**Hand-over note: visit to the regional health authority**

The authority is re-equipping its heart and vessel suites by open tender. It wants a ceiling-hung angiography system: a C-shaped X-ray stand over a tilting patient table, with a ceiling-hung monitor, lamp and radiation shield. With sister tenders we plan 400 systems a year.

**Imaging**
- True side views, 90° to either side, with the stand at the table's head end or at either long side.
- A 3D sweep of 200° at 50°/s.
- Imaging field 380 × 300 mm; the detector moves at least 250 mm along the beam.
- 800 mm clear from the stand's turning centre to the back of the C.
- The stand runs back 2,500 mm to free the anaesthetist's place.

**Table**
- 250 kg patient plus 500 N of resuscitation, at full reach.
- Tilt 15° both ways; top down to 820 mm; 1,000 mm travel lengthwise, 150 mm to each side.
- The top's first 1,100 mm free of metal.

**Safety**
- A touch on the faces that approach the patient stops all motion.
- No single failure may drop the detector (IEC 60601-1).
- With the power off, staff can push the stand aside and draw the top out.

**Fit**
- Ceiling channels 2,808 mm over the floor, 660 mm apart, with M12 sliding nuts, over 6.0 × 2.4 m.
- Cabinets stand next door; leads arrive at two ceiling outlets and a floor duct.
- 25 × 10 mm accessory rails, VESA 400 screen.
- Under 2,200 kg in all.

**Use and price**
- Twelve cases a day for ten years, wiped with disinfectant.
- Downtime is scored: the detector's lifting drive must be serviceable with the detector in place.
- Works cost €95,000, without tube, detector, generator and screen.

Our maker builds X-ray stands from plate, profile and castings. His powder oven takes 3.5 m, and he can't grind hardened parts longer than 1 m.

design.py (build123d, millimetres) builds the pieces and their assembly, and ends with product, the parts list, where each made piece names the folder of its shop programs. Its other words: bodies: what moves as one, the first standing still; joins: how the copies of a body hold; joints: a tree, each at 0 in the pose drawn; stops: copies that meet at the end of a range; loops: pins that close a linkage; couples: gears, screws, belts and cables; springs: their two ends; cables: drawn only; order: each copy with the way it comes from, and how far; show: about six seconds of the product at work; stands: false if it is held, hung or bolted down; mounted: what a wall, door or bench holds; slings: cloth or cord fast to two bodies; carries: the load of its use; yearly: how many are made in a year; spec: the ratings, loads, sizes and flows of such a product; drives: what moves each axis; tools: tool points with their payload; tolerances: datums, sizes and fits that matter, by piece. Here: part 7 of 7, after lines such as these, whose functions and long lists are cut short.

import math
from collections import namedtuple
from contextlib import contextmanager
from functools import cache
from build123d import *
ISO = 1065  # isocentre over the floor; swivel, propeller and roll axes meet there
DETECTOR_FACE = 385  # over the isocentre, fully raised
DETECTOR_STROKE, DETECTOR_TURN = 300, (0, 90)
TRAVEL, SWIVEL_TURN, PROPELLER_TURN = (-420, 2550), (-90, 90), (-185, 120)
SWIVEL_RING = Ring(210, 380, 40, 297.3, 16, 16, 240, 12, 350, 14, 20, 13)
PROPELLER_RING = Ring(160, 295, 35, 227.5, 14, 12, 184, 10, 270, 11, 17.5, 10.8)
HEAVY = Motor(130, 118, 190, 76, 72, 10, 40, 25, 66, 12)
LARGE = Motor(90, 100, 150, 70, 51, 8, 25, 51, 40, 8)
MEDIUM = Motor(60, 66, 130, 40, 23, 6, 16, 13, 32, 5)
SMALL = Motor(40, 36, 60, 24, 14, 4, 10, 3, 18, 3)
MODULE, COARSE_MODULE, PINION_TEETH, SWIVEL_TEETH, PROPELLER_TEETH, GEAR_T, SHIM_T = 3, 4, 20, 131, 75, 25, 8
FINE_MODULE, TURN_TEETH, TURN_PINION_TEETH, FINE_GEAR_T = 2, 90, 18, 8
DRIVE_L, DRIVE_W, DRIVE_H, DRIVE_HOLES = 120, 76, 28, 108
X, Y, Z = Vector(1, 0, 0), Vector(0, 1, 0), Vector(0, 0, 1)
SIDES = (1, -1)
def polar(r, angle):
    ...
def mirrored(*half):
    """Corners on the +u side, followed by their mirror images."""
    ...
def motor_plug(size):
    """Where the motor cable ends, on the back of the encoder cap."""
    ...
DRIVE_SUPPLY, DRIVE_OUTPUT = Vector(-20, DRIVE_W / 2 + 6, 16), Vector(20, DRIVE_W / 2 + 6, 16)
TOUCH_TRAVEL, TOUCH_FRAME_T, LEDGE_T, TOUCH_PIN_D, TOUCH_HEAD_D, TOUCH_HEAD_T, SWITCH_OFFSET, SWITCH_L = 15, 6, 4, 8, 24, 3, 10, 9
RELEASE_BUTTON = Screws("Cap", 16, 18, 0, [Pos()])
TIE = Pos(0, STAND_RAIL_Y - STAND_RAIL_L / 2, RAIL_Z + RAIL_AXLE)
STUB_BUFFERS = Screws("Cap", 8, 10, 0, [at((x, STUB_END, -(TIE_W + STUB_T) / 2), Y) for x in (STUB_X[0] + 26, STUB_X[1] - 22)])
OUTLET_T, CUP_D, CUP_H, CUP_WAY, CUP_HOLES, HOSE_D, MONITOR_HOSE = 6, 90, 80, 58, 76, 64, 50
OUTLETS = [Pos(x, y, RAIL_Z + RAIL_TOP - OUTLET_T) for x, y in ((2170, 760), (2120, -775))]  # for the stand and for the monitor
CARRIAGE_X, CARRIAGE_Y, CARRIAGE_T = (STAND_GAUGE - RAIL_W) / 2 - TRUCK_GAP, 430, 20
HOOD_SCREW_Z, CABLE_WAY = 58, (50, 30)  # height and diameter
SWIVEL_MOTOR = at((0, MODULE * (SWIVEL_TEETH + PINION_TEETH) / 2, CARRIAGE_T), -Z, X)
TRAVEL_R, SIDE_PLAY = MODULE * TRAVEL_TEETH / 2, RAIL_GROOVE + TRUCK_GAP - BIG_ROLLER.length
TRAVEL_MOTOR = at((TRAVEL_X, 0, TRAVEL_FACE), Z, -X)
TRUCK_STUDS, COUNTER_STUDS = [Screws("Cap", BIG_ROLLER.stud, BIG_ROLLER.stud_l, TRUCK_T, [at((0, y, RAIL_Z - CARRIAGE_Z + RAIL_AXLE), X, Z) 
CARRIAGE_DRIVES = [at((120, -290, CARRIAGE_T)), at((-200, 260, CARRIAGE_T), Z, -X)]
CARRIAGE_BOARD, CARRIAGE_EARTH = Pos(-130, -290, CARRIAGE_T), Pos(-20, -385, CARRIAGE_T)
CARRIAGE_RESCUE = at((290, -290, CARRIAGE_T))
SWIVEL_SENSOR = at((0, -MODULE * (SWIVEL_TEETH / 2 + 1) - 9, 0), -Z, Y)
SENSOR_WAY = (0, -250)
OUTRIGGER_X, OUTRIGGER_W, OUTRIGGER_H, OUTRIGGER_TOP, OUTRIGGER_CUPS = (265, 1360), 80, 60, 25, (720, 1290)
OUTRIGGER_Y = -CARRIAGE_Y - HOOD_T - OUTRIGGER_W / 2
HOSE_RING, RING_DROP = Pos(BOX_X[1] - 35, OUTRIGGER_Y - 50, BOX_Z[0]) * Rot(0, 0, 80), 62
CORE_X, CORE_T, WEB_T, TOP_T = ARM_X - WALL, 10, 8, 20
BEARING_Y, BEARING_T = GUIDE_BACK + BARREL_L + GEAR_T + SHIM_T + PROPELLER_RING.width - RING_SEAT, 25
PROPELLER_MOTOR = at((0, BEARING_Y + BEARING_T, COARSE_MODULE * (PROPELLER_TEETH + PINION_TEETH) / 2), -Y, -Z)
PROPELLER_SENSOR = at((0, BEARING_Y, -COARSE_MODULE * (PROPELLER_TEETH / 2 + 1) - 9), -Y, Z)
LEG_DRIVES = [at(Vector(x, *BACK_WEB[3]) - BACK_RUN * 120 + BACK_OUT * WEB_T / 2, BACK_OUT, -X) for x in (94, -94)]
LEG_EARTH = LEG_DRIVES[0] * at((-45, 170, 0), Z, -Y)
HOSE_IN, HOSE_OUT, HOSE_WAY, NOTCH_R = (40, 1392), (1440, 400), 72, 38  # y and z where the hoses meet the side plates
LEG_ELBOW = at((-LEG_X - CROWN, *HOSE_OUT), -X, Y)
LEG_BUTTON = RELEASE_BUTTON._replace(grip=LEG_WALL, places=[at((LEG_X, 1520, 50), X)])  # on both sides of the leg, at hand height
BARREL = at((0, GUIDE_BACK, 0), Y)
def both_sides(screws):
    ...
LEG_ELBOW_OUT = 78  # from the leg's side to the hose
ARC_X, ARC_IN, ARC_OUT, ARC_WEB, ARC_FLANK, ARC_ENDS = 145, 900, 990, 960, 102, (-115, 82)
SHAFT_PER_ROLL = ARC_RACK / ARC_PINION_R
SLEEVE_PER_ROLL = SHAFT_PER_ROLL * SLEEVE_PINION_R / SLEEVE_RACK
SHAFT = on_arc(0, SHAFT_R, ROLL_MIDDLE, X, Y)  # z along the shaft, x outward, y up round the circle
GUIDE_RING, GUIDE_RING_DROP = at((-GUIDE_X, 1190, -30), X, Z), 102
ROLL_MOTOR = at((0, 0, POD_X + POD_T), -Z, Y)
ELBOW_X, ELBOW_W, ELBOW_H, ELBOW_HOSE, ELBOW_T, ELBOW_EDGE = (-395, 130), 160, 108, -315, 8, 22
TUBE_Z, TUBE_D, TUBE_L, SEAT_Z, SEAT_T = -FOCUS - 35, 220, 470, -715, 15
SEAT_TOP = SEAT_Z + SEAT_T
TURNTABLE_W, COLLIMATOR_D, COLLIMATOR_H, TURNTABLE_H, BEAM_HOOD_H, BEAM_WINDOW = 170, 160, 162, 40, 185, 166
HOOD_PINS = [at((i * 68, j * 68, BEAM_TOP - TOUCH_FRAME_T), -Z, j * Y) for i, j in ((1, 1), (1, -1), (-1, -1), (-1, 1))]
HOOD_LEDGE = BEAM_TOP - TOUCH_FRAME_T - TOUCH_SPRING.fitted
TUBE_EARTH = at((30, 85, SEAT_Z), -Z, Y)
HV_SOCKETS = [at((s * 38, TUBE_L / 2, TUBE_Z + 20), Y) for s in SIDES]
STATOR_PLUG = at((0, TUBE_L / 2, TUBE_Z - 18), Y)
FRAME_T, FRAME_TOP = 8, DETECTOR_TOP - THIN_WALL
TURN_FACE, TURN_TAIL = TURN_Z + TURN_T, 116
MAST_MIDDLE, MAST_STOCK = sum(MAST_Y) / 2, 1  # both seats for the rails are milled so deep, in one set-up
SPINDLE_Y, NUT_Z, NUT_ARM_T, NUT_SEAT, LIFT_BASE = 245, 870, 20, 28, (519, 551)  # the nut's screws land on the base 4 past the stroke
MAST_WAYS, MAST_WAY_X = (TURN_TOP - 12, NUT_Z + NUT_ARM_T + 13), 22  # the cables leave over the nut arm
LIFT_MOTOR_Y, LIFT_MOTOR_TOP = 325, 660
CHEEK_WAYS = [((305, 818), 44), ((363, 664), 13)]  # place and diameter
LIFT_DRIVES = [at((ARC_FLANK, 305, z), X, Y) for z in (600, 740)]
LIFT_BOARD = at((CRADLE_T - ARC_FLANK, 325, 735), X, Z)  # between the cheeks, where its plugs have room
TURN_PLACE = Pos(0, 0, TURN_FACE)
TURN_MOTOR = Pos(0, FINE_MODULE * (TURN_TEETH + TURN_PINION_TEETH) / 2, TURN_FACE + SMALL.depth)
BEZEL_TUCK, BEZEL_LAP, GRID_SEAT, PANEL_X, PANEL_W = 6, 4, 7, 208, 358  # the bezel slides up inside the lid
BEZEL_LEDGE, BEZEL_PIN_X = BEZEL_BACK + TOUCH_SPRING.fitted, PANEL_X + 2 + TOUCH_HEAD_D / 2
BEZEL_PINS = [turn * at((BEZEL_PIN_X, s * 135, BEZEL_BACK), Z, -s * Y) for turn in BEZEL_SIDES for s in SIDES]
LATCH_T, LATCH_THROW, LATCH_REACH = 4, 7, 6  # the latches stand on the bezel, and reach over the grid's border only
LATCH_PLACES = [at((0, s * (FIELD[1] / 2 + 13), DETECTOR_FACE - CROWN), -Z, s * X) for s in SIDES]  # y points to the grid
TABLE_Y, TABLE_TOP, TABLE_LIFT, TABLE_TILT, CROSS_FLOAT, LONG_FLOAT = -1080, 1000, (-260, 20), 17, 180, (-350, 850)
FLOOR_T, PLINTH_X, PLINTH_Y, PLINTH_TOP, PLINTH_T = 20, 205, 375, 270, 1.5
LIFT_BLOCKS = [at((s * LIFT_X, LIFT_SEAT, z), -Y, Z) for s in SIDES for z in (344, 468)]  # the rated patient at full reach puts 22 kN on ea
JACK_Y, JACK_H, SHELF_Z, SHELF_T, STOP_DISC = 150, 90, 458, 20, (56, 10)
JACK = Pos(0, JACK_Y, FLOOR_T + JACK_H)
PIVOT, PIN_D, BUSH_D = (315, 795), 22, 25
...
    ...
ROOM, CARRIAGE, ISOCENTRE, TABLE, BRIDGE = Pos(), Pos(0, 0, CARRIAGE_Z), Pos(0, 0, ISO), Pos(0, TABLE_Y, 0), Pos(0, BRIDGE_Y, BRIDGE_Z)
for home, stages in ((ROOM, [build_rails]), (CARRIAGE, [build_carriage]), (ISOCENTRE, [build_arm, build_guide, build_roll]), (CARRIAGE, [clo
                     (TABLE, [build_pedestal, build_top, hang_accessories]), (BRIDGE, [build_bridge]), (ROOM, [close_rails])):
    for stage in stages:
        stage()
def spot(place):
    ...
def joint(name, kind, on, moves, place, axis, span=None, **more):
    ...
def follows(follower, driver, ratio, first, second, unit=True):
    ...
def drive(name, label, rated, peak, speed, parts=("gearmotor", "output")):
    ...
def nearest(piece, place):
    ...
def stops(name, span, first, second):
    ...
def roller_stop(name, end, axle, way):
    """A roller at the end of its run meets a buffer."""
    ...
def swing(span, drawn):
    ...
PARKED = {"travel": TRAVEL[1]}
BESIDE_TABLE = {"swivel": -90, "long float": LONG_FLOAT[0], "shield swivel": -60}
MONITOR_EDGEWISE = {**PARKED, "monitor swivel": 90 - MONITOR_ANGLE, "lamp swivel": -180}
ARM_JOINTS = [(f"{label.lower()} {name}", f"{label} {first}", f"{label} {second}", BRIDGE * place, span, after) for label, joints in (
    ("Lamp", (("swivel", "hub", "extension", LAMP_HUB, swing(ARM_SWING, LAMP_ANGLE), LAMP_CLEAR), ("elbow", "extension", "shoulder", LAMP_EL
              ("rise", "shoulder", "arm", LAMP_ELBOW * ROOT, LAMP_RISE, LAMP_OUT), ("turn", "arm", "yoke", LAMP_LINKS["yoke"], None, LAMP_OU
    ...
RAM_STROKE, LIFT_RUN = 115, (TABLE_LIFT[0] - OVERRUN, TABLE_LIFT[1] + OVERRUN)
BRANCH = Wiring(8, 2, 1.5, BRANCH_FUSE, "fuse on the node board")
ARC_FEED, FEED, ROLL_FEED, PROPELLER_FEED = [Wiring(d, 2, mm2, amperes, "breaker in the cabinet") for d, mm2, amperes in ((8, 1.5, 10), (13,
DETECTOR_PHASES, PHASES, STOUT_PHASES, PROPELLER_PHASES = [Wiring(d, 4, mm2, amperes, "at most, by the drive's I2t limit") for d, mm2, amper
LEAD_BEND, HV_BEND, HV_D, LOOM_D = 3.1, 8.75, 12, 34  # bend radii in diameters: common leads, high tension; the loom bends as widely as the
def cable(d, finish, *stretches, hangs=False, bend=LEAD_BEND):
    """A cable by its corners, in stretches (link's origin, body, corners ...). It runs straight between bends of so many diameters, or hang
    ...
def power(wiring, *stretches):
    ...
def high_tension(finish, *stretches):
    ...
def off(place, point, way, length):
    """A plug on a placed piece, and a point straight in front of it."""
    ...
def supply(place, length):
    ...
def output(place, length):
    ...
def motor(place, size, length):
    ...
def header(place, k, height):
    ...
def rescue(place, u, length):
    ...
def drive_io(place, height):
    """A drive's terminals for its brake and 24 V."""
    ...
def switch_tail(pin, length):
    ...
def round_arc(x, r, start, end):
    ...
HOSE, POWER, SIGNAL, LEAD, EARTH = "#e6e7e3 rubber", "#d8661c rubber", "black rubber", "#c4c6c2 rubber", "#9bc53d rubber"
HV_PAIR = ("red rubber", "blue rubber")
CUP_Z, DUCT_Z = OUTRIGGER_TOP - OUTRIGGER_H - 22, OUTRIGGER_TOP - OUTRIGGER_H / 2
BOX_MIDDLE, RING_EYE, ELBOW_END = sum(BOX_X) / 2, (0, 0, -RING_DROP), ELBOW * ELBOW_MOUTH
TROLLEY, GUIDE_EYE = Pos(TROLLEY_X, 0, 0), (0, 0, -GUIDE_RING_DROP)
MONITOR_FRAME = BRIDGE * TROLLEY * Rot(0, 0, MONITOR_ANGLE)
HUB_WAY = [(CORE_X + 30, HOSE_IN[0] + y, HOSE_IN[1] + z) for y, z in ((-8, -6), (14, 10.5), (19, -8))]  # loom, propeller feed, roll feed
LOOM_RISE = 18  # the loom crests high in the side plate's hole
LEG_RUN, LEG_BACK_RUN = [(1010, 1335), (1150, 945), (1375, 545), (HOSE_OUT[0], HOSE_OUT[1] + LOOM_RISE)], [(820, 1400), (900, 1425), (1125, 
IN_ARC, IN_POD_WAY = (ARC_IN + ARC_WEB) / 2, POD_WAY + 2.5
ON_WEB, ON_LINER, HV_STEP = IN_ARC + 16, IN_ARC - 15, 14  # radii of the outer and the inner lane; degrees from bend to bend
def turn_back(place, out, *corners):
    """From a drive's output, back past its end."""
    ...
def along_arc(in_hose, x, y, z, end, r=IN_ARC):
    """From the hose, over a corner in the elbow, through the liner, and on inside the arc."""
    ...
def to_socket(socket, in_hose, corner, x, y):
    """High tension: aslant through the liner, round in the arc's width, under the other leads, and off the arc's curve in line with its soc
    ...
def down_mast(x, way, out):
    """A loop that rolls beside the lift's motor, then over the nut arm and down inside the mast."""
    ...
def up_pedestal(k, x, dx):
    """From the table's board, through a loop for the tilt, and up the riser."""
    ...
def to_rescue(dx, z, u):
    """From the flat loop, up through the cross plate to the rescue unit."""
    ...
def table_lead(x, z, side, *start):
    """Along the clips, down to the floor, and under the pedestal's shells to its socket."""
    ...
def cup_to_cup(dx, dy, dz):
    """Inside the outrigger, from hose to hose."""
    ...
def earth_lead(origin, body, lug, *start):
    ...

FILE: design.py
def coil(x0, x1, y, z, turns):
    return [(x0 + (x1 - x0) * k / (4 * turns), y + u, z + v) for k in range(4 * turns + 1) for u, v in [polar(27, 90 * k + 45)]]


CABLES = [
    # hoses
    cable(HOSE_D, HOSE, (ROOM, "room", *off(OUTLETS[0], (0, 0, -22), -Z, 420), (1930, 420, 1640)),
          (CARRIAGE, "carriage", (1530, -140, -1000), (OUTRIGGER_CUPS[1], OUTRIGGER_Y, -480), (OUTRIGGER_CUPS[1], OUTRIGGER_Y, CUP_Z)), hangs=True),
    cable(HOSE_D, HOSE, (CARRIAGE, "carriage", *[(OUTRIGGER_CUPS[0], OUTRIGGER_Y, z) for z in (CUP_Z - 12, CUP_Z - 30, -220)], (OUTRIGGER_CUPS[0] - 100, OUTRIGGER_Y, -330), (450, OUTRIGGER_Y - 10, -330),
                         *off(HOSE_RING, RING_EYE, -Y, 110)[::-1]), hangs=True),
    cable(HOSE_D, HOSE, (CARRIAGE, "carriage", *off(HOSE_RING, RING_EYE, Y, 210)), (ISOCENTRE, "arm", (60, -330, 1090), (600, -260, 1130), (560, *HOSE_IN), (CORE_X + 30, *HOSE_IN)), hangs=True),
    # from the leg to the arc in two loops: one pays out for the propeller and one for the roll
    cable(HOSE_D, HOSE, (ISOCENTRE, "arm", *off(LEG_ELBOW, (0, 30, LEG_ELBOW_OUT), Y, 300), (-330, 1860, -250), (-300, 1860, -680)),
          (ISOCENTRE, "guide", (-235, 1430, -680), *off(GUIDE_RING, GUIDE_EYE, -Y, 240)[::-1]), hangs=True),
    cable(HOSE_D, HOSE, (ISOCENTRE, "guide", *off(GUIDE_RING, GUIDE_EYE, Y, 240), (-260, 950, -680)), (ISOCENTRE, "arc", (ELBOW_HOSE, 520, -680), (ELBOW_HOSE, 520, -250), *off(ELBOW_END, (0, 0, 10), Z, 300)[::-1]), hangs=True),
    # to the monitor in three loops: for the bridge's run, the trolley's run and the swivel
    cable(MONITOR_HOSE, HOSE, (ROOM, "room", *off(OUTLETS[1], (0, 0, -22), -Z, 700), (1950, -800, 1450)), (BRIDGE, "bridge", (1400, 420, -1080), *off(BEAM_RING, RING_EYE, Y, 220)[::-1]), hangs=True),
    cable(MONITOR_HOSE, HOSE, (BRIDGE, "bridge", *off(BEAM_RING, RING_EYE, -Y, 220), (1380, -60, -1150)), (BRIDGE, "trolley", (1000, 230, -1150), *off(TROLLEY * TROLLEY_RING, RING_EYE, Y, 220)[::-1]), hangs=True),
    cable(MONITOR_HOSE, HOSE, (BRIDGE, "trolley", *off(TROLLEY * TROLLEY_RING, RING_EYE, -Y, 220), (TROLLEY_X + 330, -260, -600)),
          (MONITOR_FRAME, "monitor", (MONITOR_INLET.X + 340, -100, MONITOR_Z - 200), *off(Pos(), MONITOR_INLET, -Z, 320)[::-1]), hangs=True),
    # outrigger: high tension, oil, the anode's lead, the arm's two feeds, the arc's feed and the detector's data
    *[high_tension(finish, cup_to_cup(*way)) for finish, way in zip(HV_PAIR, ((9, -1, 8), (21, -1, 20)))],
    *[cable(10, "clear", cup_to_cup(*way)) for way in ((-12, -18, -4), (-14, 15, -7))],
    cable(8, SIGNAL, cup_to_cup(-18, -11, -10)), power(PROPELLER_FEED, cup_to_cup(6, 16, 15)), power(ROLL_FEED, cup_to_cup(13, -15, 18)), power(ARC_FEED, cup_to_cup(-6, -11, 2)),
    cable(6, SIGNAL, cup_to_cup(-20, 8, -16)),
    # carriage
    power(FEED, (CARRIAGE, "carriage", *[(OUTRIGGER_CUPS[1], OUTRIGGER_Y - 21, z) for z in (CUP_Z, DUCT_Z + 6)], (OUTRIGGER_CUPS[1] - 110, OUTRIGGER_Y - 30, DUCT_Z + 6),
                 (OUTRIGGER_CUPS[0] - 60, OUTRIGGER_Y - 30, DUCT_Z - 12), (BOX_MIDDLE + 40, OUTRIGGER_Y - 18, DUCT_Z - 12), (BOX_MIDDLE - 6, -535, CABLE_WAY[0]), (BOX_MIDDLE - 6, -370, CABLE_WAY[0]),
                 *header(CARRIAGE_BOARD, 2, 55)[::-1])),
    earth_lead(CARRIAGE, "carriage", CARRIAGE_EARTH, (90, -340, 60), (90, -385, 40)),
    cable(6, SIGNAL, (CARRIAGE, "carriage", *header(CARRIAGE_BOARD, 3, 70), (0, -345, 100), (BOX_MIDDLE + 6, -330, CABLE_WAY[0]), (BOX_MIDDLE + 6, -485, CABLE_WAY[0]), (BOX_MIDDLE + 35, OUTRIGGER_Y - 2, DUCT_Z - 12),
                      (OUTRIGGER_CUPS[0] - 90, OUTRIGGER_Y, DUCT_Z - 12), *[(OUTRIGGER_CUPS[0] - 22, OUTRIGGER_Y + 9, z) for z in (DUCT_Z + 6, CUP_Z)])),  # CAN, on to the arm
    power(BRANCH, (CARRIAGE, "carriage", *header(CARRIAGE_BOARD, 1, 40), (0, -195, 60), *supply(CARRIAGE_DRIVES[0], 45))),
    power(BRANCH, (CARRIAGE, "carriage", *header(CARRIAGE_BOARD, 0, 40), (-200, -100, 60), *supply(CARRIAGE_DRIVES[1], 60))),
    power(PHASES, (CARRIAGE, "carriage", *output(CARRIAGE_DRIVES[0], 70), (130, -60, 64), *motor(TRAVEL_MOTOR, MEDIUM, 60))),
    power(PHASES, (CARRIAGE, "carriage", *output(CARRIAGE_DRIVES[1], 40), (-290, 176, 36), (-290, 330, 36), (265, 330, 70), *motor(SWIVEL_MOTOR, LARGE, 60))),
    cable(4, SIGNAL, (CARRIAGE, "carriage", *off(SWIVEL_SENSOR, (-8, 0, 25), -X, SWIVEL_SENSOR.position.Y - 8 - SENSOR_WAY[1]), (*SENSOR_WAY, 50), *header(CARRIAGE_BOARD, 5, 25)[::-1])),
    cable(4, SIGNAL, (CARRIAGE, "carriage", *rescue(CARRIAGE_RESCUE, -25, 30), (200, -222, 75), *drive_io(CARRIAGE_DRIVES[0], 27))),  # the rescue unit: to the travel brake, the swivel brake and the buttons
    cable(4, SIGNAL, (CARRIAGE, "carriage", *rescue(CARRIAGE_RESCUE, 0, 80), (60, -140, 30), (-150, 120, 75), *drive_io(CARRIAGE_DRIVES[1], 27))),
    cable(4, SIGNAL, (CARRIAGE, "carriage", *rescue(CARRIAGE_RESCUE, 25, 30), (315, -222, 80), (BOX_MIDDLE + 3, -350, CABLE_WAY[0] + 8), (BOX_MIDDLE + 3, -495, CABLE_WAY[0] + 8),
                      (BOX_MIDDLE + 35, OUTRIGGER_Y - 8, DUCT_Z - 3), *[(OUTRIGGER_CUPS[0] - 22, OUTRIGGER_Y - 11, z) for z in (DUCT_Z - 3, CUP_Z)])),
    # arm: the loom for the arc, and the two drives
    cable(LOOM_D, SIGNAL, (ISOCENTRE, "arm", HUB_WAY[0], (-50, *HUB_WAY[0][1:]), *[(-30, *p) for p in LEG_RUN], *off(LEG_ELBOW, (0, -LOOM_RISE, LEG_ELBOW_OUT + 10), Y, 120)),
          bend=(HV_BEND + 0.5) * HV_D / LOOM_D),
    *[power(feed, (ISOCENTRE, "arm", way, (x, *way[1:]), *[(x, *p) for p in LEG_BACK_RUN[:-1]], (lane, *LEG_BACK_RUN[-1]), *supply(place, 70)))
      for feed, way, x, lane, place in zip((PROPELLER_FEED, ROLL_FEED), HUB_WAY[1:], (90, 60), (90, -90), LEG_DRIVES)],
    earth_lead(ISOCENTRE, "arm", LEG_EARTH, (LEG_DRIVES[0] * Pos(DRIVE_SUPPLY - 10 * X)).position, (LEG_EARTH * Pos(75, 0, 16)).position),
    power(PROPELLER_PHASES, (ISOCENTRE, "arm", *turn_back(LEG_DRIVES[0], 25, (10, 250, 16), (195, 250, 16), (85, 40, 16), (85, -90, 16)),
                             (60, 1562, 340), *[(134, 1574, z) for z in (250, -147)], *motor(PROPELLER_MOTOR, HEAVY, 72))),
    cable(7, SIGNAL, (ISOCENTRE, "arm", *off(LEG_DRIVES[0], (-18, -DRIVE_W / 2, 12), -Y, 40), (112, 1540, 340), (112, 1535, -40), (50, 1535, -40))),
    *[cable(4, SIGNAL, (ISOCENTRE, "arm", *off(place, (0, 0, -RELEASE_BUTTON.length), -Z, 14), (s * 139, 1545, 280), (s * 139, 1505, 500), *[(s * 139, *p) for p in LEG_BACK_RUN[::-1]],
                        (110, HOSE_IN[0] + 120, HOSE_IN[1] + 24), (110, HOSE_IN[0] + 4 * s, HOSE_IN[1] + 24), (CORE_X + 30, HOSE_IN[0] + 4 * s, HOSE_IN[1] + 24)))
      for s, place in zip(SIDES, both_sides(LEG_BUTTON).places)],
    cable(4, SIGNAL, (ISOCENTRE, "arm", *off(PROPELLER_SENSOR, (-8, 0, 20), -X, 18), (0, 1500, -188), (126, 1520, -130), (126, 1550, 380), *off(LEG_DRIVES[0], (-32, -DRIVE_W / 2, 12), -Y, 40)[::-1])),
    power(STOUT_PHASES, (ISOCENTRE, "arm", *turn_back(LEG_DRIVES[1], 10, (20, 108, 37), (-68, 108, 37), (-68, -90, 20)), (-95, 1540, 300), (-90, 1525, -30), (-35, 1435, -25)),
          (ISOCENTRE, "guide", *off(BARREL, (0, 45, 50), -Z, 120), (SHAFT * Pos(0, IN_POD_WAY, 60)).position, *motor(SHAFT * ROLL_MOTOR, LARGE, IN_POD_WAY - motor_plug(LARGE).X))),
    # arc: high tension, oil, anode, earth, collimator, and the detector with its drives
    *[high_tension(finish, (ISOCENTRE, "arc", *to_socket(socket, *way))) for finish, socket, way in zip(HV_PAIR, HV_SOCKETS, (((1, 16, 98), (-87, 26, 91), 76, -6), ((-14, 12, 177), (-97, 13, 81), 59, 10)))],
    *[cable(10, "clear", (ISOCENTRE, "arc", *along_arc(in_hose, s * 30, y, z, -71), (s * 30, TUBE_L / 2 + 16, TUBE_Z - 35))) for s, (in_hose, y, z) in zip(SIDES, (((-15, -10, 40), -24, 21), ((0, -16, 23), -2, 61)))],
    cable(8, SIGNAL, (ISOCENTRE, "arc", *along_arc((20, 3, 24), 6, 20, 68, -67, ON_WEB), *off(STATOR_PLUG, (0, 0, 16), Z, 40)[::-1])),
    earth_lead(ISOCENTRE, "arc", TUBE_EARTH, *along_arc((1, 4, 53), 24, 31, 38, -54, ON_WEB)),
    cable(6, SIGNAL, (ISOCENTRE, "arc", *along_arc((14, -12, 16), 0, -35, 48, -54), (0, 125, SEAT_Z - 35), (0, 125, SEAT_TOP + 28), (0, COLLIMATOR_D / 2, SEAT_TOP + 28))),
    cable(5, SIGNAL, (ISOCENTRE, "arc", (COLLIMATOR_D / 2, 0, SEAT_TOP + 28), (100, 0, SEAT_TOP + 28), (100, 10, SEAT_TOP + 95)),
          (ISOCENTRE, "collimator", *[(*polar(r, -45), SEAT_TOP + 100) for r in (108, COLLIMATOR_D / 2)])),
    # the touch loops: from the board to the hood and to the bezel, and from switch to switch
    cable(3, SIGNAL, (ISOCENTRE, "arc", *header(LIFT_BOARD, 6, 25), (-47, 353, 830), *round_arc(-52, IN_ARC, 62, -54), (-7, 125, SEAT_Z - 25), (-7, 125, SEAT_TOP + 60), (-55, 114, HOOD_LEDGE - 20),
                      (-55, 114, HOOD_LEDGE + 5), *switch_tail(HOOD_PINS[3], 6)[::-1])),
    *[cable(2, SIGNAL, (ISOCENTRE, "arc", *switch_tail(first, 7), *[(x, y, HOOD_LEDGE + 5) for x, y in way], *switch_tail(second, 7)[::-1]))
      for first, second, way in zip(HOOD_PINS, HOOD_PINS[1:], (((88, 89), (88, -89)), (), ((-88, -89), (-88, 89))))],
    cable(3, SIGNAL, (ISOCENTRE, "arc", *header(LIFT_BOARD, 6, 40), (10, 370, 815)), *down_mast(37, 15, -26), (ISOCENTRE, "mast", (-26, 110, MAST_WAYS[0])),
          (ISOCENTRE, "detector", (-10, -8, MAST_WAYS[0] - 5), (8, -6, FRAME_TOP + 25), (12, 0, FRAME_TOP - 4), (PANEL_X + 8, 0, FRAME_TOP - 4), (PANEL_X + 8, 0, BEZEL_LEDGE + 30),
           (BEZEL_PIN_X + 15, 40, BEZEL_LEDGE + 14), (BEZEL_PIN_X + 15, 80, BEZEL_LEDGE - 5), *switch_tail(BEZEL_PINS[0], 10)[::-1])),
    *[cable(2, SIGNAL, (ISOCENTRE, "detector", *switch_tail(BEZEL_PINS[k], 7), (s * (BEZEL_PIN_X + 5), 0, BEZEL_LEDGE - 5), *switch_tail(BEZEL_PINS[k + 1], 7)[::-1])) for k, s in zip((0, 2), SIDES)],
    cable(2, SIGNAL, (ISOCENTRE, "detector", *switch_tail(BEZEL_PINS[1], 7), *[(x, y, BEZEL_LEDGE - 5) for x, y in mirrored((BEZEL_PIN_X + 13, -114), (BEZEL_PIN_X + 13, -165), (PANEL_X, -190))],
                      *switch_tail(BEZEL_PINS[2], 7)[::-1])),
    power(ARC_FEED, (ISOCENTRE, "arc", *along_arc((8, 1, 31), -28, 25, 24, 62), (-28, 303, 840), *header(LIFT_BOARD, 2, 44)[::-1])),
    power(BRANCH, (ISOCENTRE, "arc", *header(LIFT_BOARD, 1, 60), (10, 295, 812), (118, 295, 812), supply(LIFT_DRIVES[1], 0)[0])),
    power(BRANCH, (ISOCENTRE, "arc", *header(LIFT_BOARD, 0, 80), (28, 305, 825), (120, 305, 825), (118, 234, 806), (118, 234, 669), *supply(LIFT_DRIVES[0], 25))),
    cable(3, SIGNAL, (ISOCENTRE, "arc", (-42, 270, LIFT_BASE[1]), (-42, 270, LIFT_MOTOR_TOP - 5), (-5, LIFT_MOTOR_Y - 5, LIFT_MOTOR_TOP - 5))),  # the lift screw's brake
    power(DETECTOR_PHASES, (ISOCENTRE, "arc", *output(LIFT_DRIVES[0], 20), *[(x, *CHEEK_WAYS[1][0]) for x in (ARC_FLANK + DRIVE_OUTPUT.Z, 45)], (0, LIFT_MOTOR_Y, LIFT_MOTOR_TOP + 45), (0, LIFT_MOTOR_Y, LIFT_MOTOR_TOP))),
    power(DETECTOR_PHASES, (ISOCENTRE, "arc", *output(LIFT_DRIVES[1], 38), (88, 318, 822)), *down_mast(58, 26, 20), (ISOCENTRE, "mast", (20, 132, MAST_WAYS[0]), (109, 148, 526), *motor(TURN_MOTOR, SMALL, 19.5))),
    cable(6, SIGNAL, (ISOCENTRE, "arc", *along_arc((-19, -2, 68), -10, 35, 43, 64)), *down_mast(45, 19, -20), (ISOCENTRE, "mast", (-20, 110, MAST_WAYS[0] + 1)),
          (ISOCENTRE, "detector", (0, 0, MAST_WAYS[0] + 1), (0, 0, FRAME_TOP - FRAME_T))),
    # table
    power(FEED, (TABLE, "room", (*FLOOR_DUCT, 0), (*FLOOR_DUCT, 110), (150, -170, 125), *header(TABLE_BOARD, 2, 95)[::-1])),
    earth_lead(TABLE, "room", TABLE_EARTH, *[(FLOOR_DUCT[0], FLOOR_DUCT[1] + 14, z) for z in (0, 45)]),
    earth_lead(TABLE, "cross", FLOAT_EARTH, supply(FLOAT_DRIVE, 26)[0], (-20, -45, CROSS_TOP + 10)),
    power(FEED, (TABLE, "room", *[(FLOOR_DUCT[0], FLOOR_DUCT[1] - 16, z) for z in (0, 62)], (FLOOR_DUCT[0], -218, 62), (-135, -218, 118), (-148, -127, 118), *supply(TABLE_DRIVES[0], 44))),
    power(BRANCH, (TABLE, "room", *header(TABLE_BOARD, 1, 60), (80, -140, 90), *supply(TABLE_DRIVES[1], 32))),
    power(STOUT_PHASES, (TABLE, "room", *output(TABLE_DRIVES[0], 21), (TROUGH_X, -122, 8), (TROUGH_X, -5, 8), *[(x, 45, FLOOR_T + JACK_H / 2) for x in (TROUGH_X, -40)])),
    power(PHASES, (TABLE, "room", *output(TABLE_DRIVES[1], 30), (130, -145, 200)),
          (TABLE, "ram", (RAM_MOTOR[0], -260, 330), (RAM_MOTOR[0], -130, 530), (RAM_MOTOR[0], -125, 620), (RAM_MOTOR[0], RAM_Y, 620), (RAM_MOTOR[0], RAM_Y, RAM_FOOT + RAM_MOTOR[2]))),
    # under the cross plate the float drive's supply lies in a flat loop, which rolls as the plate slides
    power(BRANCH, *up_pedestal(3, -72, 0), (TABLE, "head", (100, RISER[1], CROSS_Z - 15)), (TABLE, "cross", (100, CROSS_WAY[1], CROSS_Z - 15), (*CROSS_WAY, CROSS_Z - 15), (*CROSS_WAY, CROSS_TOP + 16), *supply(FLOAT_DRIVE, 76))),
    # the cross brake's lead runs through the rescue unit, and lies in that loop both ways
    cable(4, SIGNAL, *up_pedestal(4, -88, 8), (TABLE, "head", (108, RISER[1] + 8, CROSS_Z - 15)), (TABLE, "cross", *to_rescue(8, CROSS_Z - 15, -25))),
    cable(4, SIGNAL, (TABLE, "head", *off(BRAKE, (0, -BRAKE_SIZE[1] / 2, CROSS_Z - BASE_TOP - 8), -Y, 58), (108, RISER[1] + 8, CROSS_Z - 8)), (TABLE, "cross", *to_rescue(-8, CROSS_Z - 8, -10))),
    cable(4, SIGNAL, (TABLE, "cross", *rescue(TABLE_RESCUE, 5, 34), (2, -170, CROSS_TOP + 16), (2, 20, CROSS_TOP + 22), *off(FLOAT_DRIVE, (-DRIVE_L / 2 + 13, 15, 22), -X, 15)[::-1])),
    cable(4, SIGNAL, (TABLE, "cross", *rescue(TABLE_RESCUE, 25, 40), *off(TABLE_BUTTON, (0, 0, -RELEASE_BUTTON.length), -Z, 23)[::-1])),
    cable(4, SIGNAL, *up_pedestal(5, -60, -9), (TABLE, "head", (RISER[0] - 9, -20, BASE_TOP + 3), (-10, -80, BASE_TOP + 3), *off(READ_HEAD, (-8, 0, 12), -X, 15)[::-1])),
    power(PHASES, (TABLE, "cross", *output(FLOAT_DRIVE, 25), (-80, -40, FLOAT_Z), (-80, -209, FLOAT_Z), *motor(FLOAT_MOTOR, MEDIUM, 39))),
    *[cable(4, SIGNAL, (TABLE, "saddle", (s * (SHELL_X - EDGE_W), -100, SHELL_FOOT + 12), (s * (SHELL_X - 26), -100, SHELL_FOOT + 12), (s * (SHELL_X - 22), -100, 565), (s * 150, -165, 555), (-165 + 5 * s, -175, 545)),
            (TABLE, "room", *off(TABLE_DRIVES[0], (5 * s - 30, 0, DRIVE_H), Z, 40)[::-1])) for s in SIDES],  # switch edges
    *[cable(7, SIGNAL, (TABLE, "room", *off(place, (0, 0, -SOCKETS.length), -Z, 30), (170, -200, place.position.Z + 20), *[(FLOOR_DUCT[0] + dx, FLOOR_DUCT[1] - 6, z) for z in (place.position.Z + 20, 0)]))
      for place, dx in zip(SOCKETS.places, (13, -13))],  # control module and touchscreen, to the cabinet
    table_lead(-13, 75, 0, (-70, CONSOLE_Y - CONSOLE_L / 2, -8), (-70, CONSOLE_Y - CONSOLE_L / 2 - 40, -8), (-60, -340, -90), (-30, -580, -90), (-13, -670, -30)),
    table_lead(-21, 135, -25, (-60, SCREEN_Y - 34, 5), (-60, SCREEN_Y - 70, 5), (-60, SCREEN_Y - 90, -100), (-25, SCREEN_Y - 150, -100), (-21, SCREEN_Y - 150, -30)),
    # monitor and lamp; the lamp's lead is coiled, and stretches over the trolley's run
    earth_lead(MONITOR_FRAME, "monitor", MONITOR_EARTH, *off(Pos(), MONITOR_INLET + Vector(0, 40, 160), Z, 60)),
    cable(4, LEAD, (MONITOR_FRAME, "monitor", *off(Pos(), MONITOR_INLET + Vector(20, 0, 160), Z, 420)), (BRIDGE, "trolley", (TROLLEY_X + 90, 110, -60), (TROLLEY_X, BRIDGE_GAUGE / 2, -40)),
          (BRIDGE, "bridge", *coil(TROLLEY_X - 120, 220, BRIDGE_GAUGE / 2, -26, 14), (150, BRIDGE_GAUGE / 2 + 40, -30), *off(LAMP_HUB, (HUB_W / 2, 26, -50), X, 20)[::-1])),
]

product = {
    "name": "Ceiling-hung angiography system",
    "yearly": 400,

    "pieces": PIECES,
    "bodies": BODIES,
    "joins": JOINS,
    "joints": [
        joint("travel", "slide", "room", "carriage", CARRIAGE, Y, TRAVEL, after=BESIDE_TABLE),
        joint("travel motor", "hinge", "carriage", "travel rotor", CARRIAGE * TRAVEL_MOTOR, Z),
        joint("swivel", "hinge", "carriage", "arm", CARRIAGE * Pos(0, 0, -SWIVEL_RING.width / 2), Z, SWIVEL_TURN, after=PARKED),
        joint("swivel motor", "hinge", "carriage", "swivel rotor", CARRIAGE * SWIVEL_MOTOR, Z),
        joint("propeller", "hinge", "arm", "guide", ISOCENTRE * Pos(0, BEARING_Y - PROPELLER_RING.width / 2, 0), Y, PROPELLER_TURN, after=PARKED),
        joint("propeller motor", "hinge", "arm", "propeller rotor", ISOCENTRE * PROPELLER_MOTOR, Y),
        joint("roll", "hinge", "guide", "arc", ISOCENTRE, X, (-90, 90), after=PARKED),
        joint("sleeve roll", "hinge", "guide", "sleeve", ISOCENTRE, X, (-90 * SLEEVE_PER_ROLL, 90 * SLEEVE_PER_ROLL)),
        joint("roll motor", "hinge", "guide", "roll rotor", ISOCENTRE * SHAFT, X),
        joint("detector lift", "slide", "arc", "mast", ISOCENTRE * Pos(0, MAST_MIDDLE, TURN_FACE), Z, (-DETECTOR_STROKE, 0)),
        joint("lift screw", "hinge", "arc", "lift rotor", ISOCENTRE * Pos(0, SPINDLE_Y, LIFT_BASE[1]), Z),
        joint("detector turn", "hinge", "mast", "detector", ISOCENTRE * TURN_PLACE, Z, DETECTOR_TURN),
        joint("turn motor", "hinge", "mast", "detector rotor", ISOCENTRE * TURN_MOTOR, Z),
        joint("bezel touch", "slide", "detector", "bezel", ISOCENTRE * Pos(0, 0, BEZEL_LEDGE), Z, (0, TOUCH_TRAVEL)),
        joint("hood touch", "slide", "arc", "hood", ISOCENTRE * Pos(0, 0, HOOD_LEDGE), -Z, (0, TOUCH_TRAVEL)),
        joint("collimator turn", "hinge", "arc", "collimator", ISOCENTRE * Pos(0, 0, SEAT_TOP + TURNTABLE_H - 12), Z, DETECTOR_TURN),
        *[joint(f"grid latch {k + 1}", "slide", "bezel", f"latch {k + 1}", ISOCENTRE * place, tidy(-place.y_axis.direction), (0, LATCH_THROW), holds_by=[f"Grid latch-{k + 1}", f"Latch case-{k + 1}"])
          for k, place in enumerate(LATCH_PLACES)],
        joint("table lift", "slide", "room", "saddle", TABLE * LIFT_BLOCKS[0], Z, LIFT_RUN, after=PARKED),
        joint("jack screw", "hinge", "room", "jack rotor", TABLE * JACK, Z),
        joint("table tilt", "hinge", "saddle", "head", TABLE * Pos(0, *PIVOT), X, (-TABLE_TILT, TABLE_TILT), after=PARKED),
        joint("ram foot", "hinge", "saddle", "ram", TABLE * Pos(0, RAM_Y, RAM_FOOT), X, (-10, 10)),
        joint("ram stroke", "slide", "ram", "ram rod", TABLE * Pos(0, RAM_Y, RAM_FOOT + RAM_TUBE), Z, (-RAM_STROKE, RAM_STROKE)),
        joint("cross float", "slide", "head", "cross", TABLE * CROSS_RAILS[0], X, (-CROSS_FLOAT, CROSS_FLOAT), after=PARKED, holds_by=["Cross brake-1", "Brake strip-1"]),
        joint("long float", "slide", "cross", "top", TABLE * LONG_BLOCKS[0], Y, LONG_FLOAT, after=PARKED),
        joint("float motor", "hinge", "cross", "float rotor", TABLE * FLOAT_MOTOR, X),
        joint("bridge run", "slide", "room", "bridge", BRIDGE, Y, BRIDGE_RUN, after=PARKED, holds_by="hand"),
        joint("trolley run", "slide", "bridge", "trolley", BRIDGE * Pos(TROLLEY_X, 0, 0), X, TROLLEY_RUN, after=MONITOR_EDGEWISE, holds_by="hand"),
        joint("monitor swivel", "hinge", "trolley", "monitor", BRIDGE * Pos(TROLLEY_X, 0, COLUMN_JOINT), Z, swing(MONITOR_SWING, MONITOR_ANGLE), after={"trolley run": TROLLEY_RUN[1]},
              holds_by=["Column head-1", "Column tube-1"]),
        *[joint(name, "hinge", "bridge" if first.endswith("hub") else first.lower(), second.lower(), place, tidy(place.z_axis.direction), span, after=after, holds_by=[f"{first}-1", f"{second}-1"])
          for name, first, second, place, span, after in ARM_JOINTS]],
    "loops": [{"between": ["ram rod", "head"], "at": spot(TABLE * Pos(0, RAM_Y, RAM_HEAD)), "axis": list(X)}],
    "couples": [  # the bought racks and their pinions are drawn to the pitch line, without teeth
        follows("travel motor", "travel", -math.degrees(1 / TRAVEL_R), "Travel pinion-1", "Travel rack-1"),
        follows("swivel motor", "swivel", -SWIVEL_TEETH / PINION_TEETH, "Drive pinion-1", "Swivel gear-1", unit=False),
        follows("propeller motor", "propeller", -PROPELLER_TEETH / PINION_TEETH, "Propeller pinion-1", "Propeller gear-1", unit=False),
        follows("roll motor", "roll", -SHAFT_PER_ROLL, "Arc pinion-1", "Arc rack-1"),
        follows("sleeve roll", "roll motor", -SLEEVE_PER_ROLL / SHAFT_PER_ROLL, "Sleeve rack-1", "Sleeve pinion-1"),
        follows("lift screw", "detector lift", -360 / 5, "Lift spindle-1", "Lift nut-1"),
        follows("turn motor", "detector turn", -TURN_TEETH / TURN_PINION_TEETH, "Detector pinion-1", "Detector gear-1", unit=False),
        follows("jack screw", "table lift", -360 / 10, "Jack spindle-1", "Jack nut-1"),
        follows("float motor", "long float", -math.degrees(1 / FLOAT_R), "Float pinion-1", "Float rack-1")],
    "drives": [  # the peaks are the drives' current limits
        drive("travel", "Travel", 600, 700, 150), drive("swivel", "Swivel", 900, 1800, 12), drive("propeller", "Propeller", 1750, 2400, 55), drive("roll", "Roll", 1500, 2200, 30),
        drive("detector lift", "Lift", 1000, 2500, 80, ("drive", "spindle")), drive("detector turn", "Detector", 25, 50, 30),
        {"joint": "collimator turn", "by": ["Turntable-1", "Turntable output-1"], "rated": 4, "peak": 8, "speed": 30},
        {**drive("table lift", "Table", 15000, 30000, 30), "by": ["Table jack-1", "Jack spindle-1"]},
        drive("table tilt", "Tilt", 7300, 9000, 2, ("ram", "rod")), drive("long float", "Float", 2200, 3500, 150)],
    "tools": [{"on": "Detector panel-1", "at": [0, 0, ISO + DETECTOR_FACE], "payload_kg": 2}, {"on": "Tabletop-1", "at": [0, TABLE_Y + TOP_ENDS[1] - 800, TABLE_TOP], "payload_kg": 250}],
    "stops": [
        {"joint": "travel", "at": TRAVEL[0], "between": ["Carriage cover-2", nearest("Buffer", TIE * STUB_BUFFERS.places[0])]},
        roller_stop("travel", TRAVEL[1], CARRIAGE * Pos(CARRIAGE_X, 0, 0) * TRUCK_STUDS.places[-1], Y),
        {"joint": "cross float", "at": -CROSS_FLOAT, "between": ["Float stop-1", "Float buffer-1"]},
        {"joint": "cross float", "at": CROSS_FLOAT, "between": ["Float stop-2", "Float buffer-2"]},
        *[roller_stop("bridge run", end, BRIDGE * p, Y) for end, p in zip(BRIDGE_RUN, HANGER_STUDS.places[::-1])],
        *[roller_stop("trolley run", end, BRIDGE * Pos(TROLLEY_X, 0, 0) * p, X) for end, p in zip(TROLLEY_RUN, TROLLEY_STUDS.places[::-2])],
        *stops("monitor swivel", swing(MONITOR_SWING, MONITOR_ANGLE), "Column tube-1", "Column head-1"),
        {"joint": "table lift", "at": LIFT_RUN[0], "between": ["Jack nut-1", "Table jack-1"]},
        {"joint": "table lift", "at": LIFT_RUN[1], "between": ["Nut shelf-1", "Spindle stop-1"]},
        {"joint": "hood touch", "at": 0, "between": ["Touch pin-1", "Hood ledge-1"]},
        {"joint": "hood touch", "at": TOUCH_TRAVEL, "between": ["Beam hood-1", "Tube cover-1"]},
        {"joint": "bezel touch", "at": 0, "between": ["Touch pin-5", "Bezel ledge-1"]},
        {"joint": "bezel touch", "at": TOUCH_TRAVEL, "between": ["Bezel frame-1", "Detector panel-1"]},
        *[s for k in (1, 2) for s in stops(f"grid latch {k}", (0, LATCH_THROW), f"Grid latch-{k}", f"Latch case-{k}")],
        *[s for name, first, second, _, span, _ in ARM_JOINTS for s in stops(name, span or (), f"{second}-1", f"{first}-1")]],
    # The sleeve's dowel holes are reamed through both pieces once the ends are screwed on
    "tolerances": {"together": [["Sleeve end", "Sleeve cheek"], ["Sleeve end", "Sleeve cheek left"]]},
    "slings": [["Bellows-1", "saddle", "head"]],
    "springs": SPRINGS,
    "cables": CABLES,
    "order": STEPS[0],
    "stands": False,
    "mounted": ["Stand rail-1", "Stand rail-2", "Monitor rail-1", "Monitor rail-2", "Outlet plate-1", "Outlet plate-2", "Floor plate-1"],
    "carries": [{"on": ["Tabletop-1"], "newtons": 2950}],
    "show": [
        {"move": {"travel": 480, "long float": LONG_FLOAT[0], "monitor swivel": 10}, "seconds": 0.6},
        {"move": {"detector lift": -120, "roll": 45}, "seconds": 0.8},
        {"move": {"roll": 0, "propeller": 75, "detector turn": 90, "collimator turn": 90}, "seconds": 1},
        {"move": {"propeller": -100}, "seconds": 1.3, "steady": True},
        {"move": {"propeller": 0, "detector lift": 0, "detector turn": 0, "collimator turn": 0}, "seconds": 0.8},
        {"move": {"travel": 1500}, "seconds": 0.5},
        {"move": {"swivel": -70, "roll": -45, "table lift": -120, "table tilt": -5, "cross float": -100}, "seconds": 1}],
    "spec": {"grams": 1900000},
}
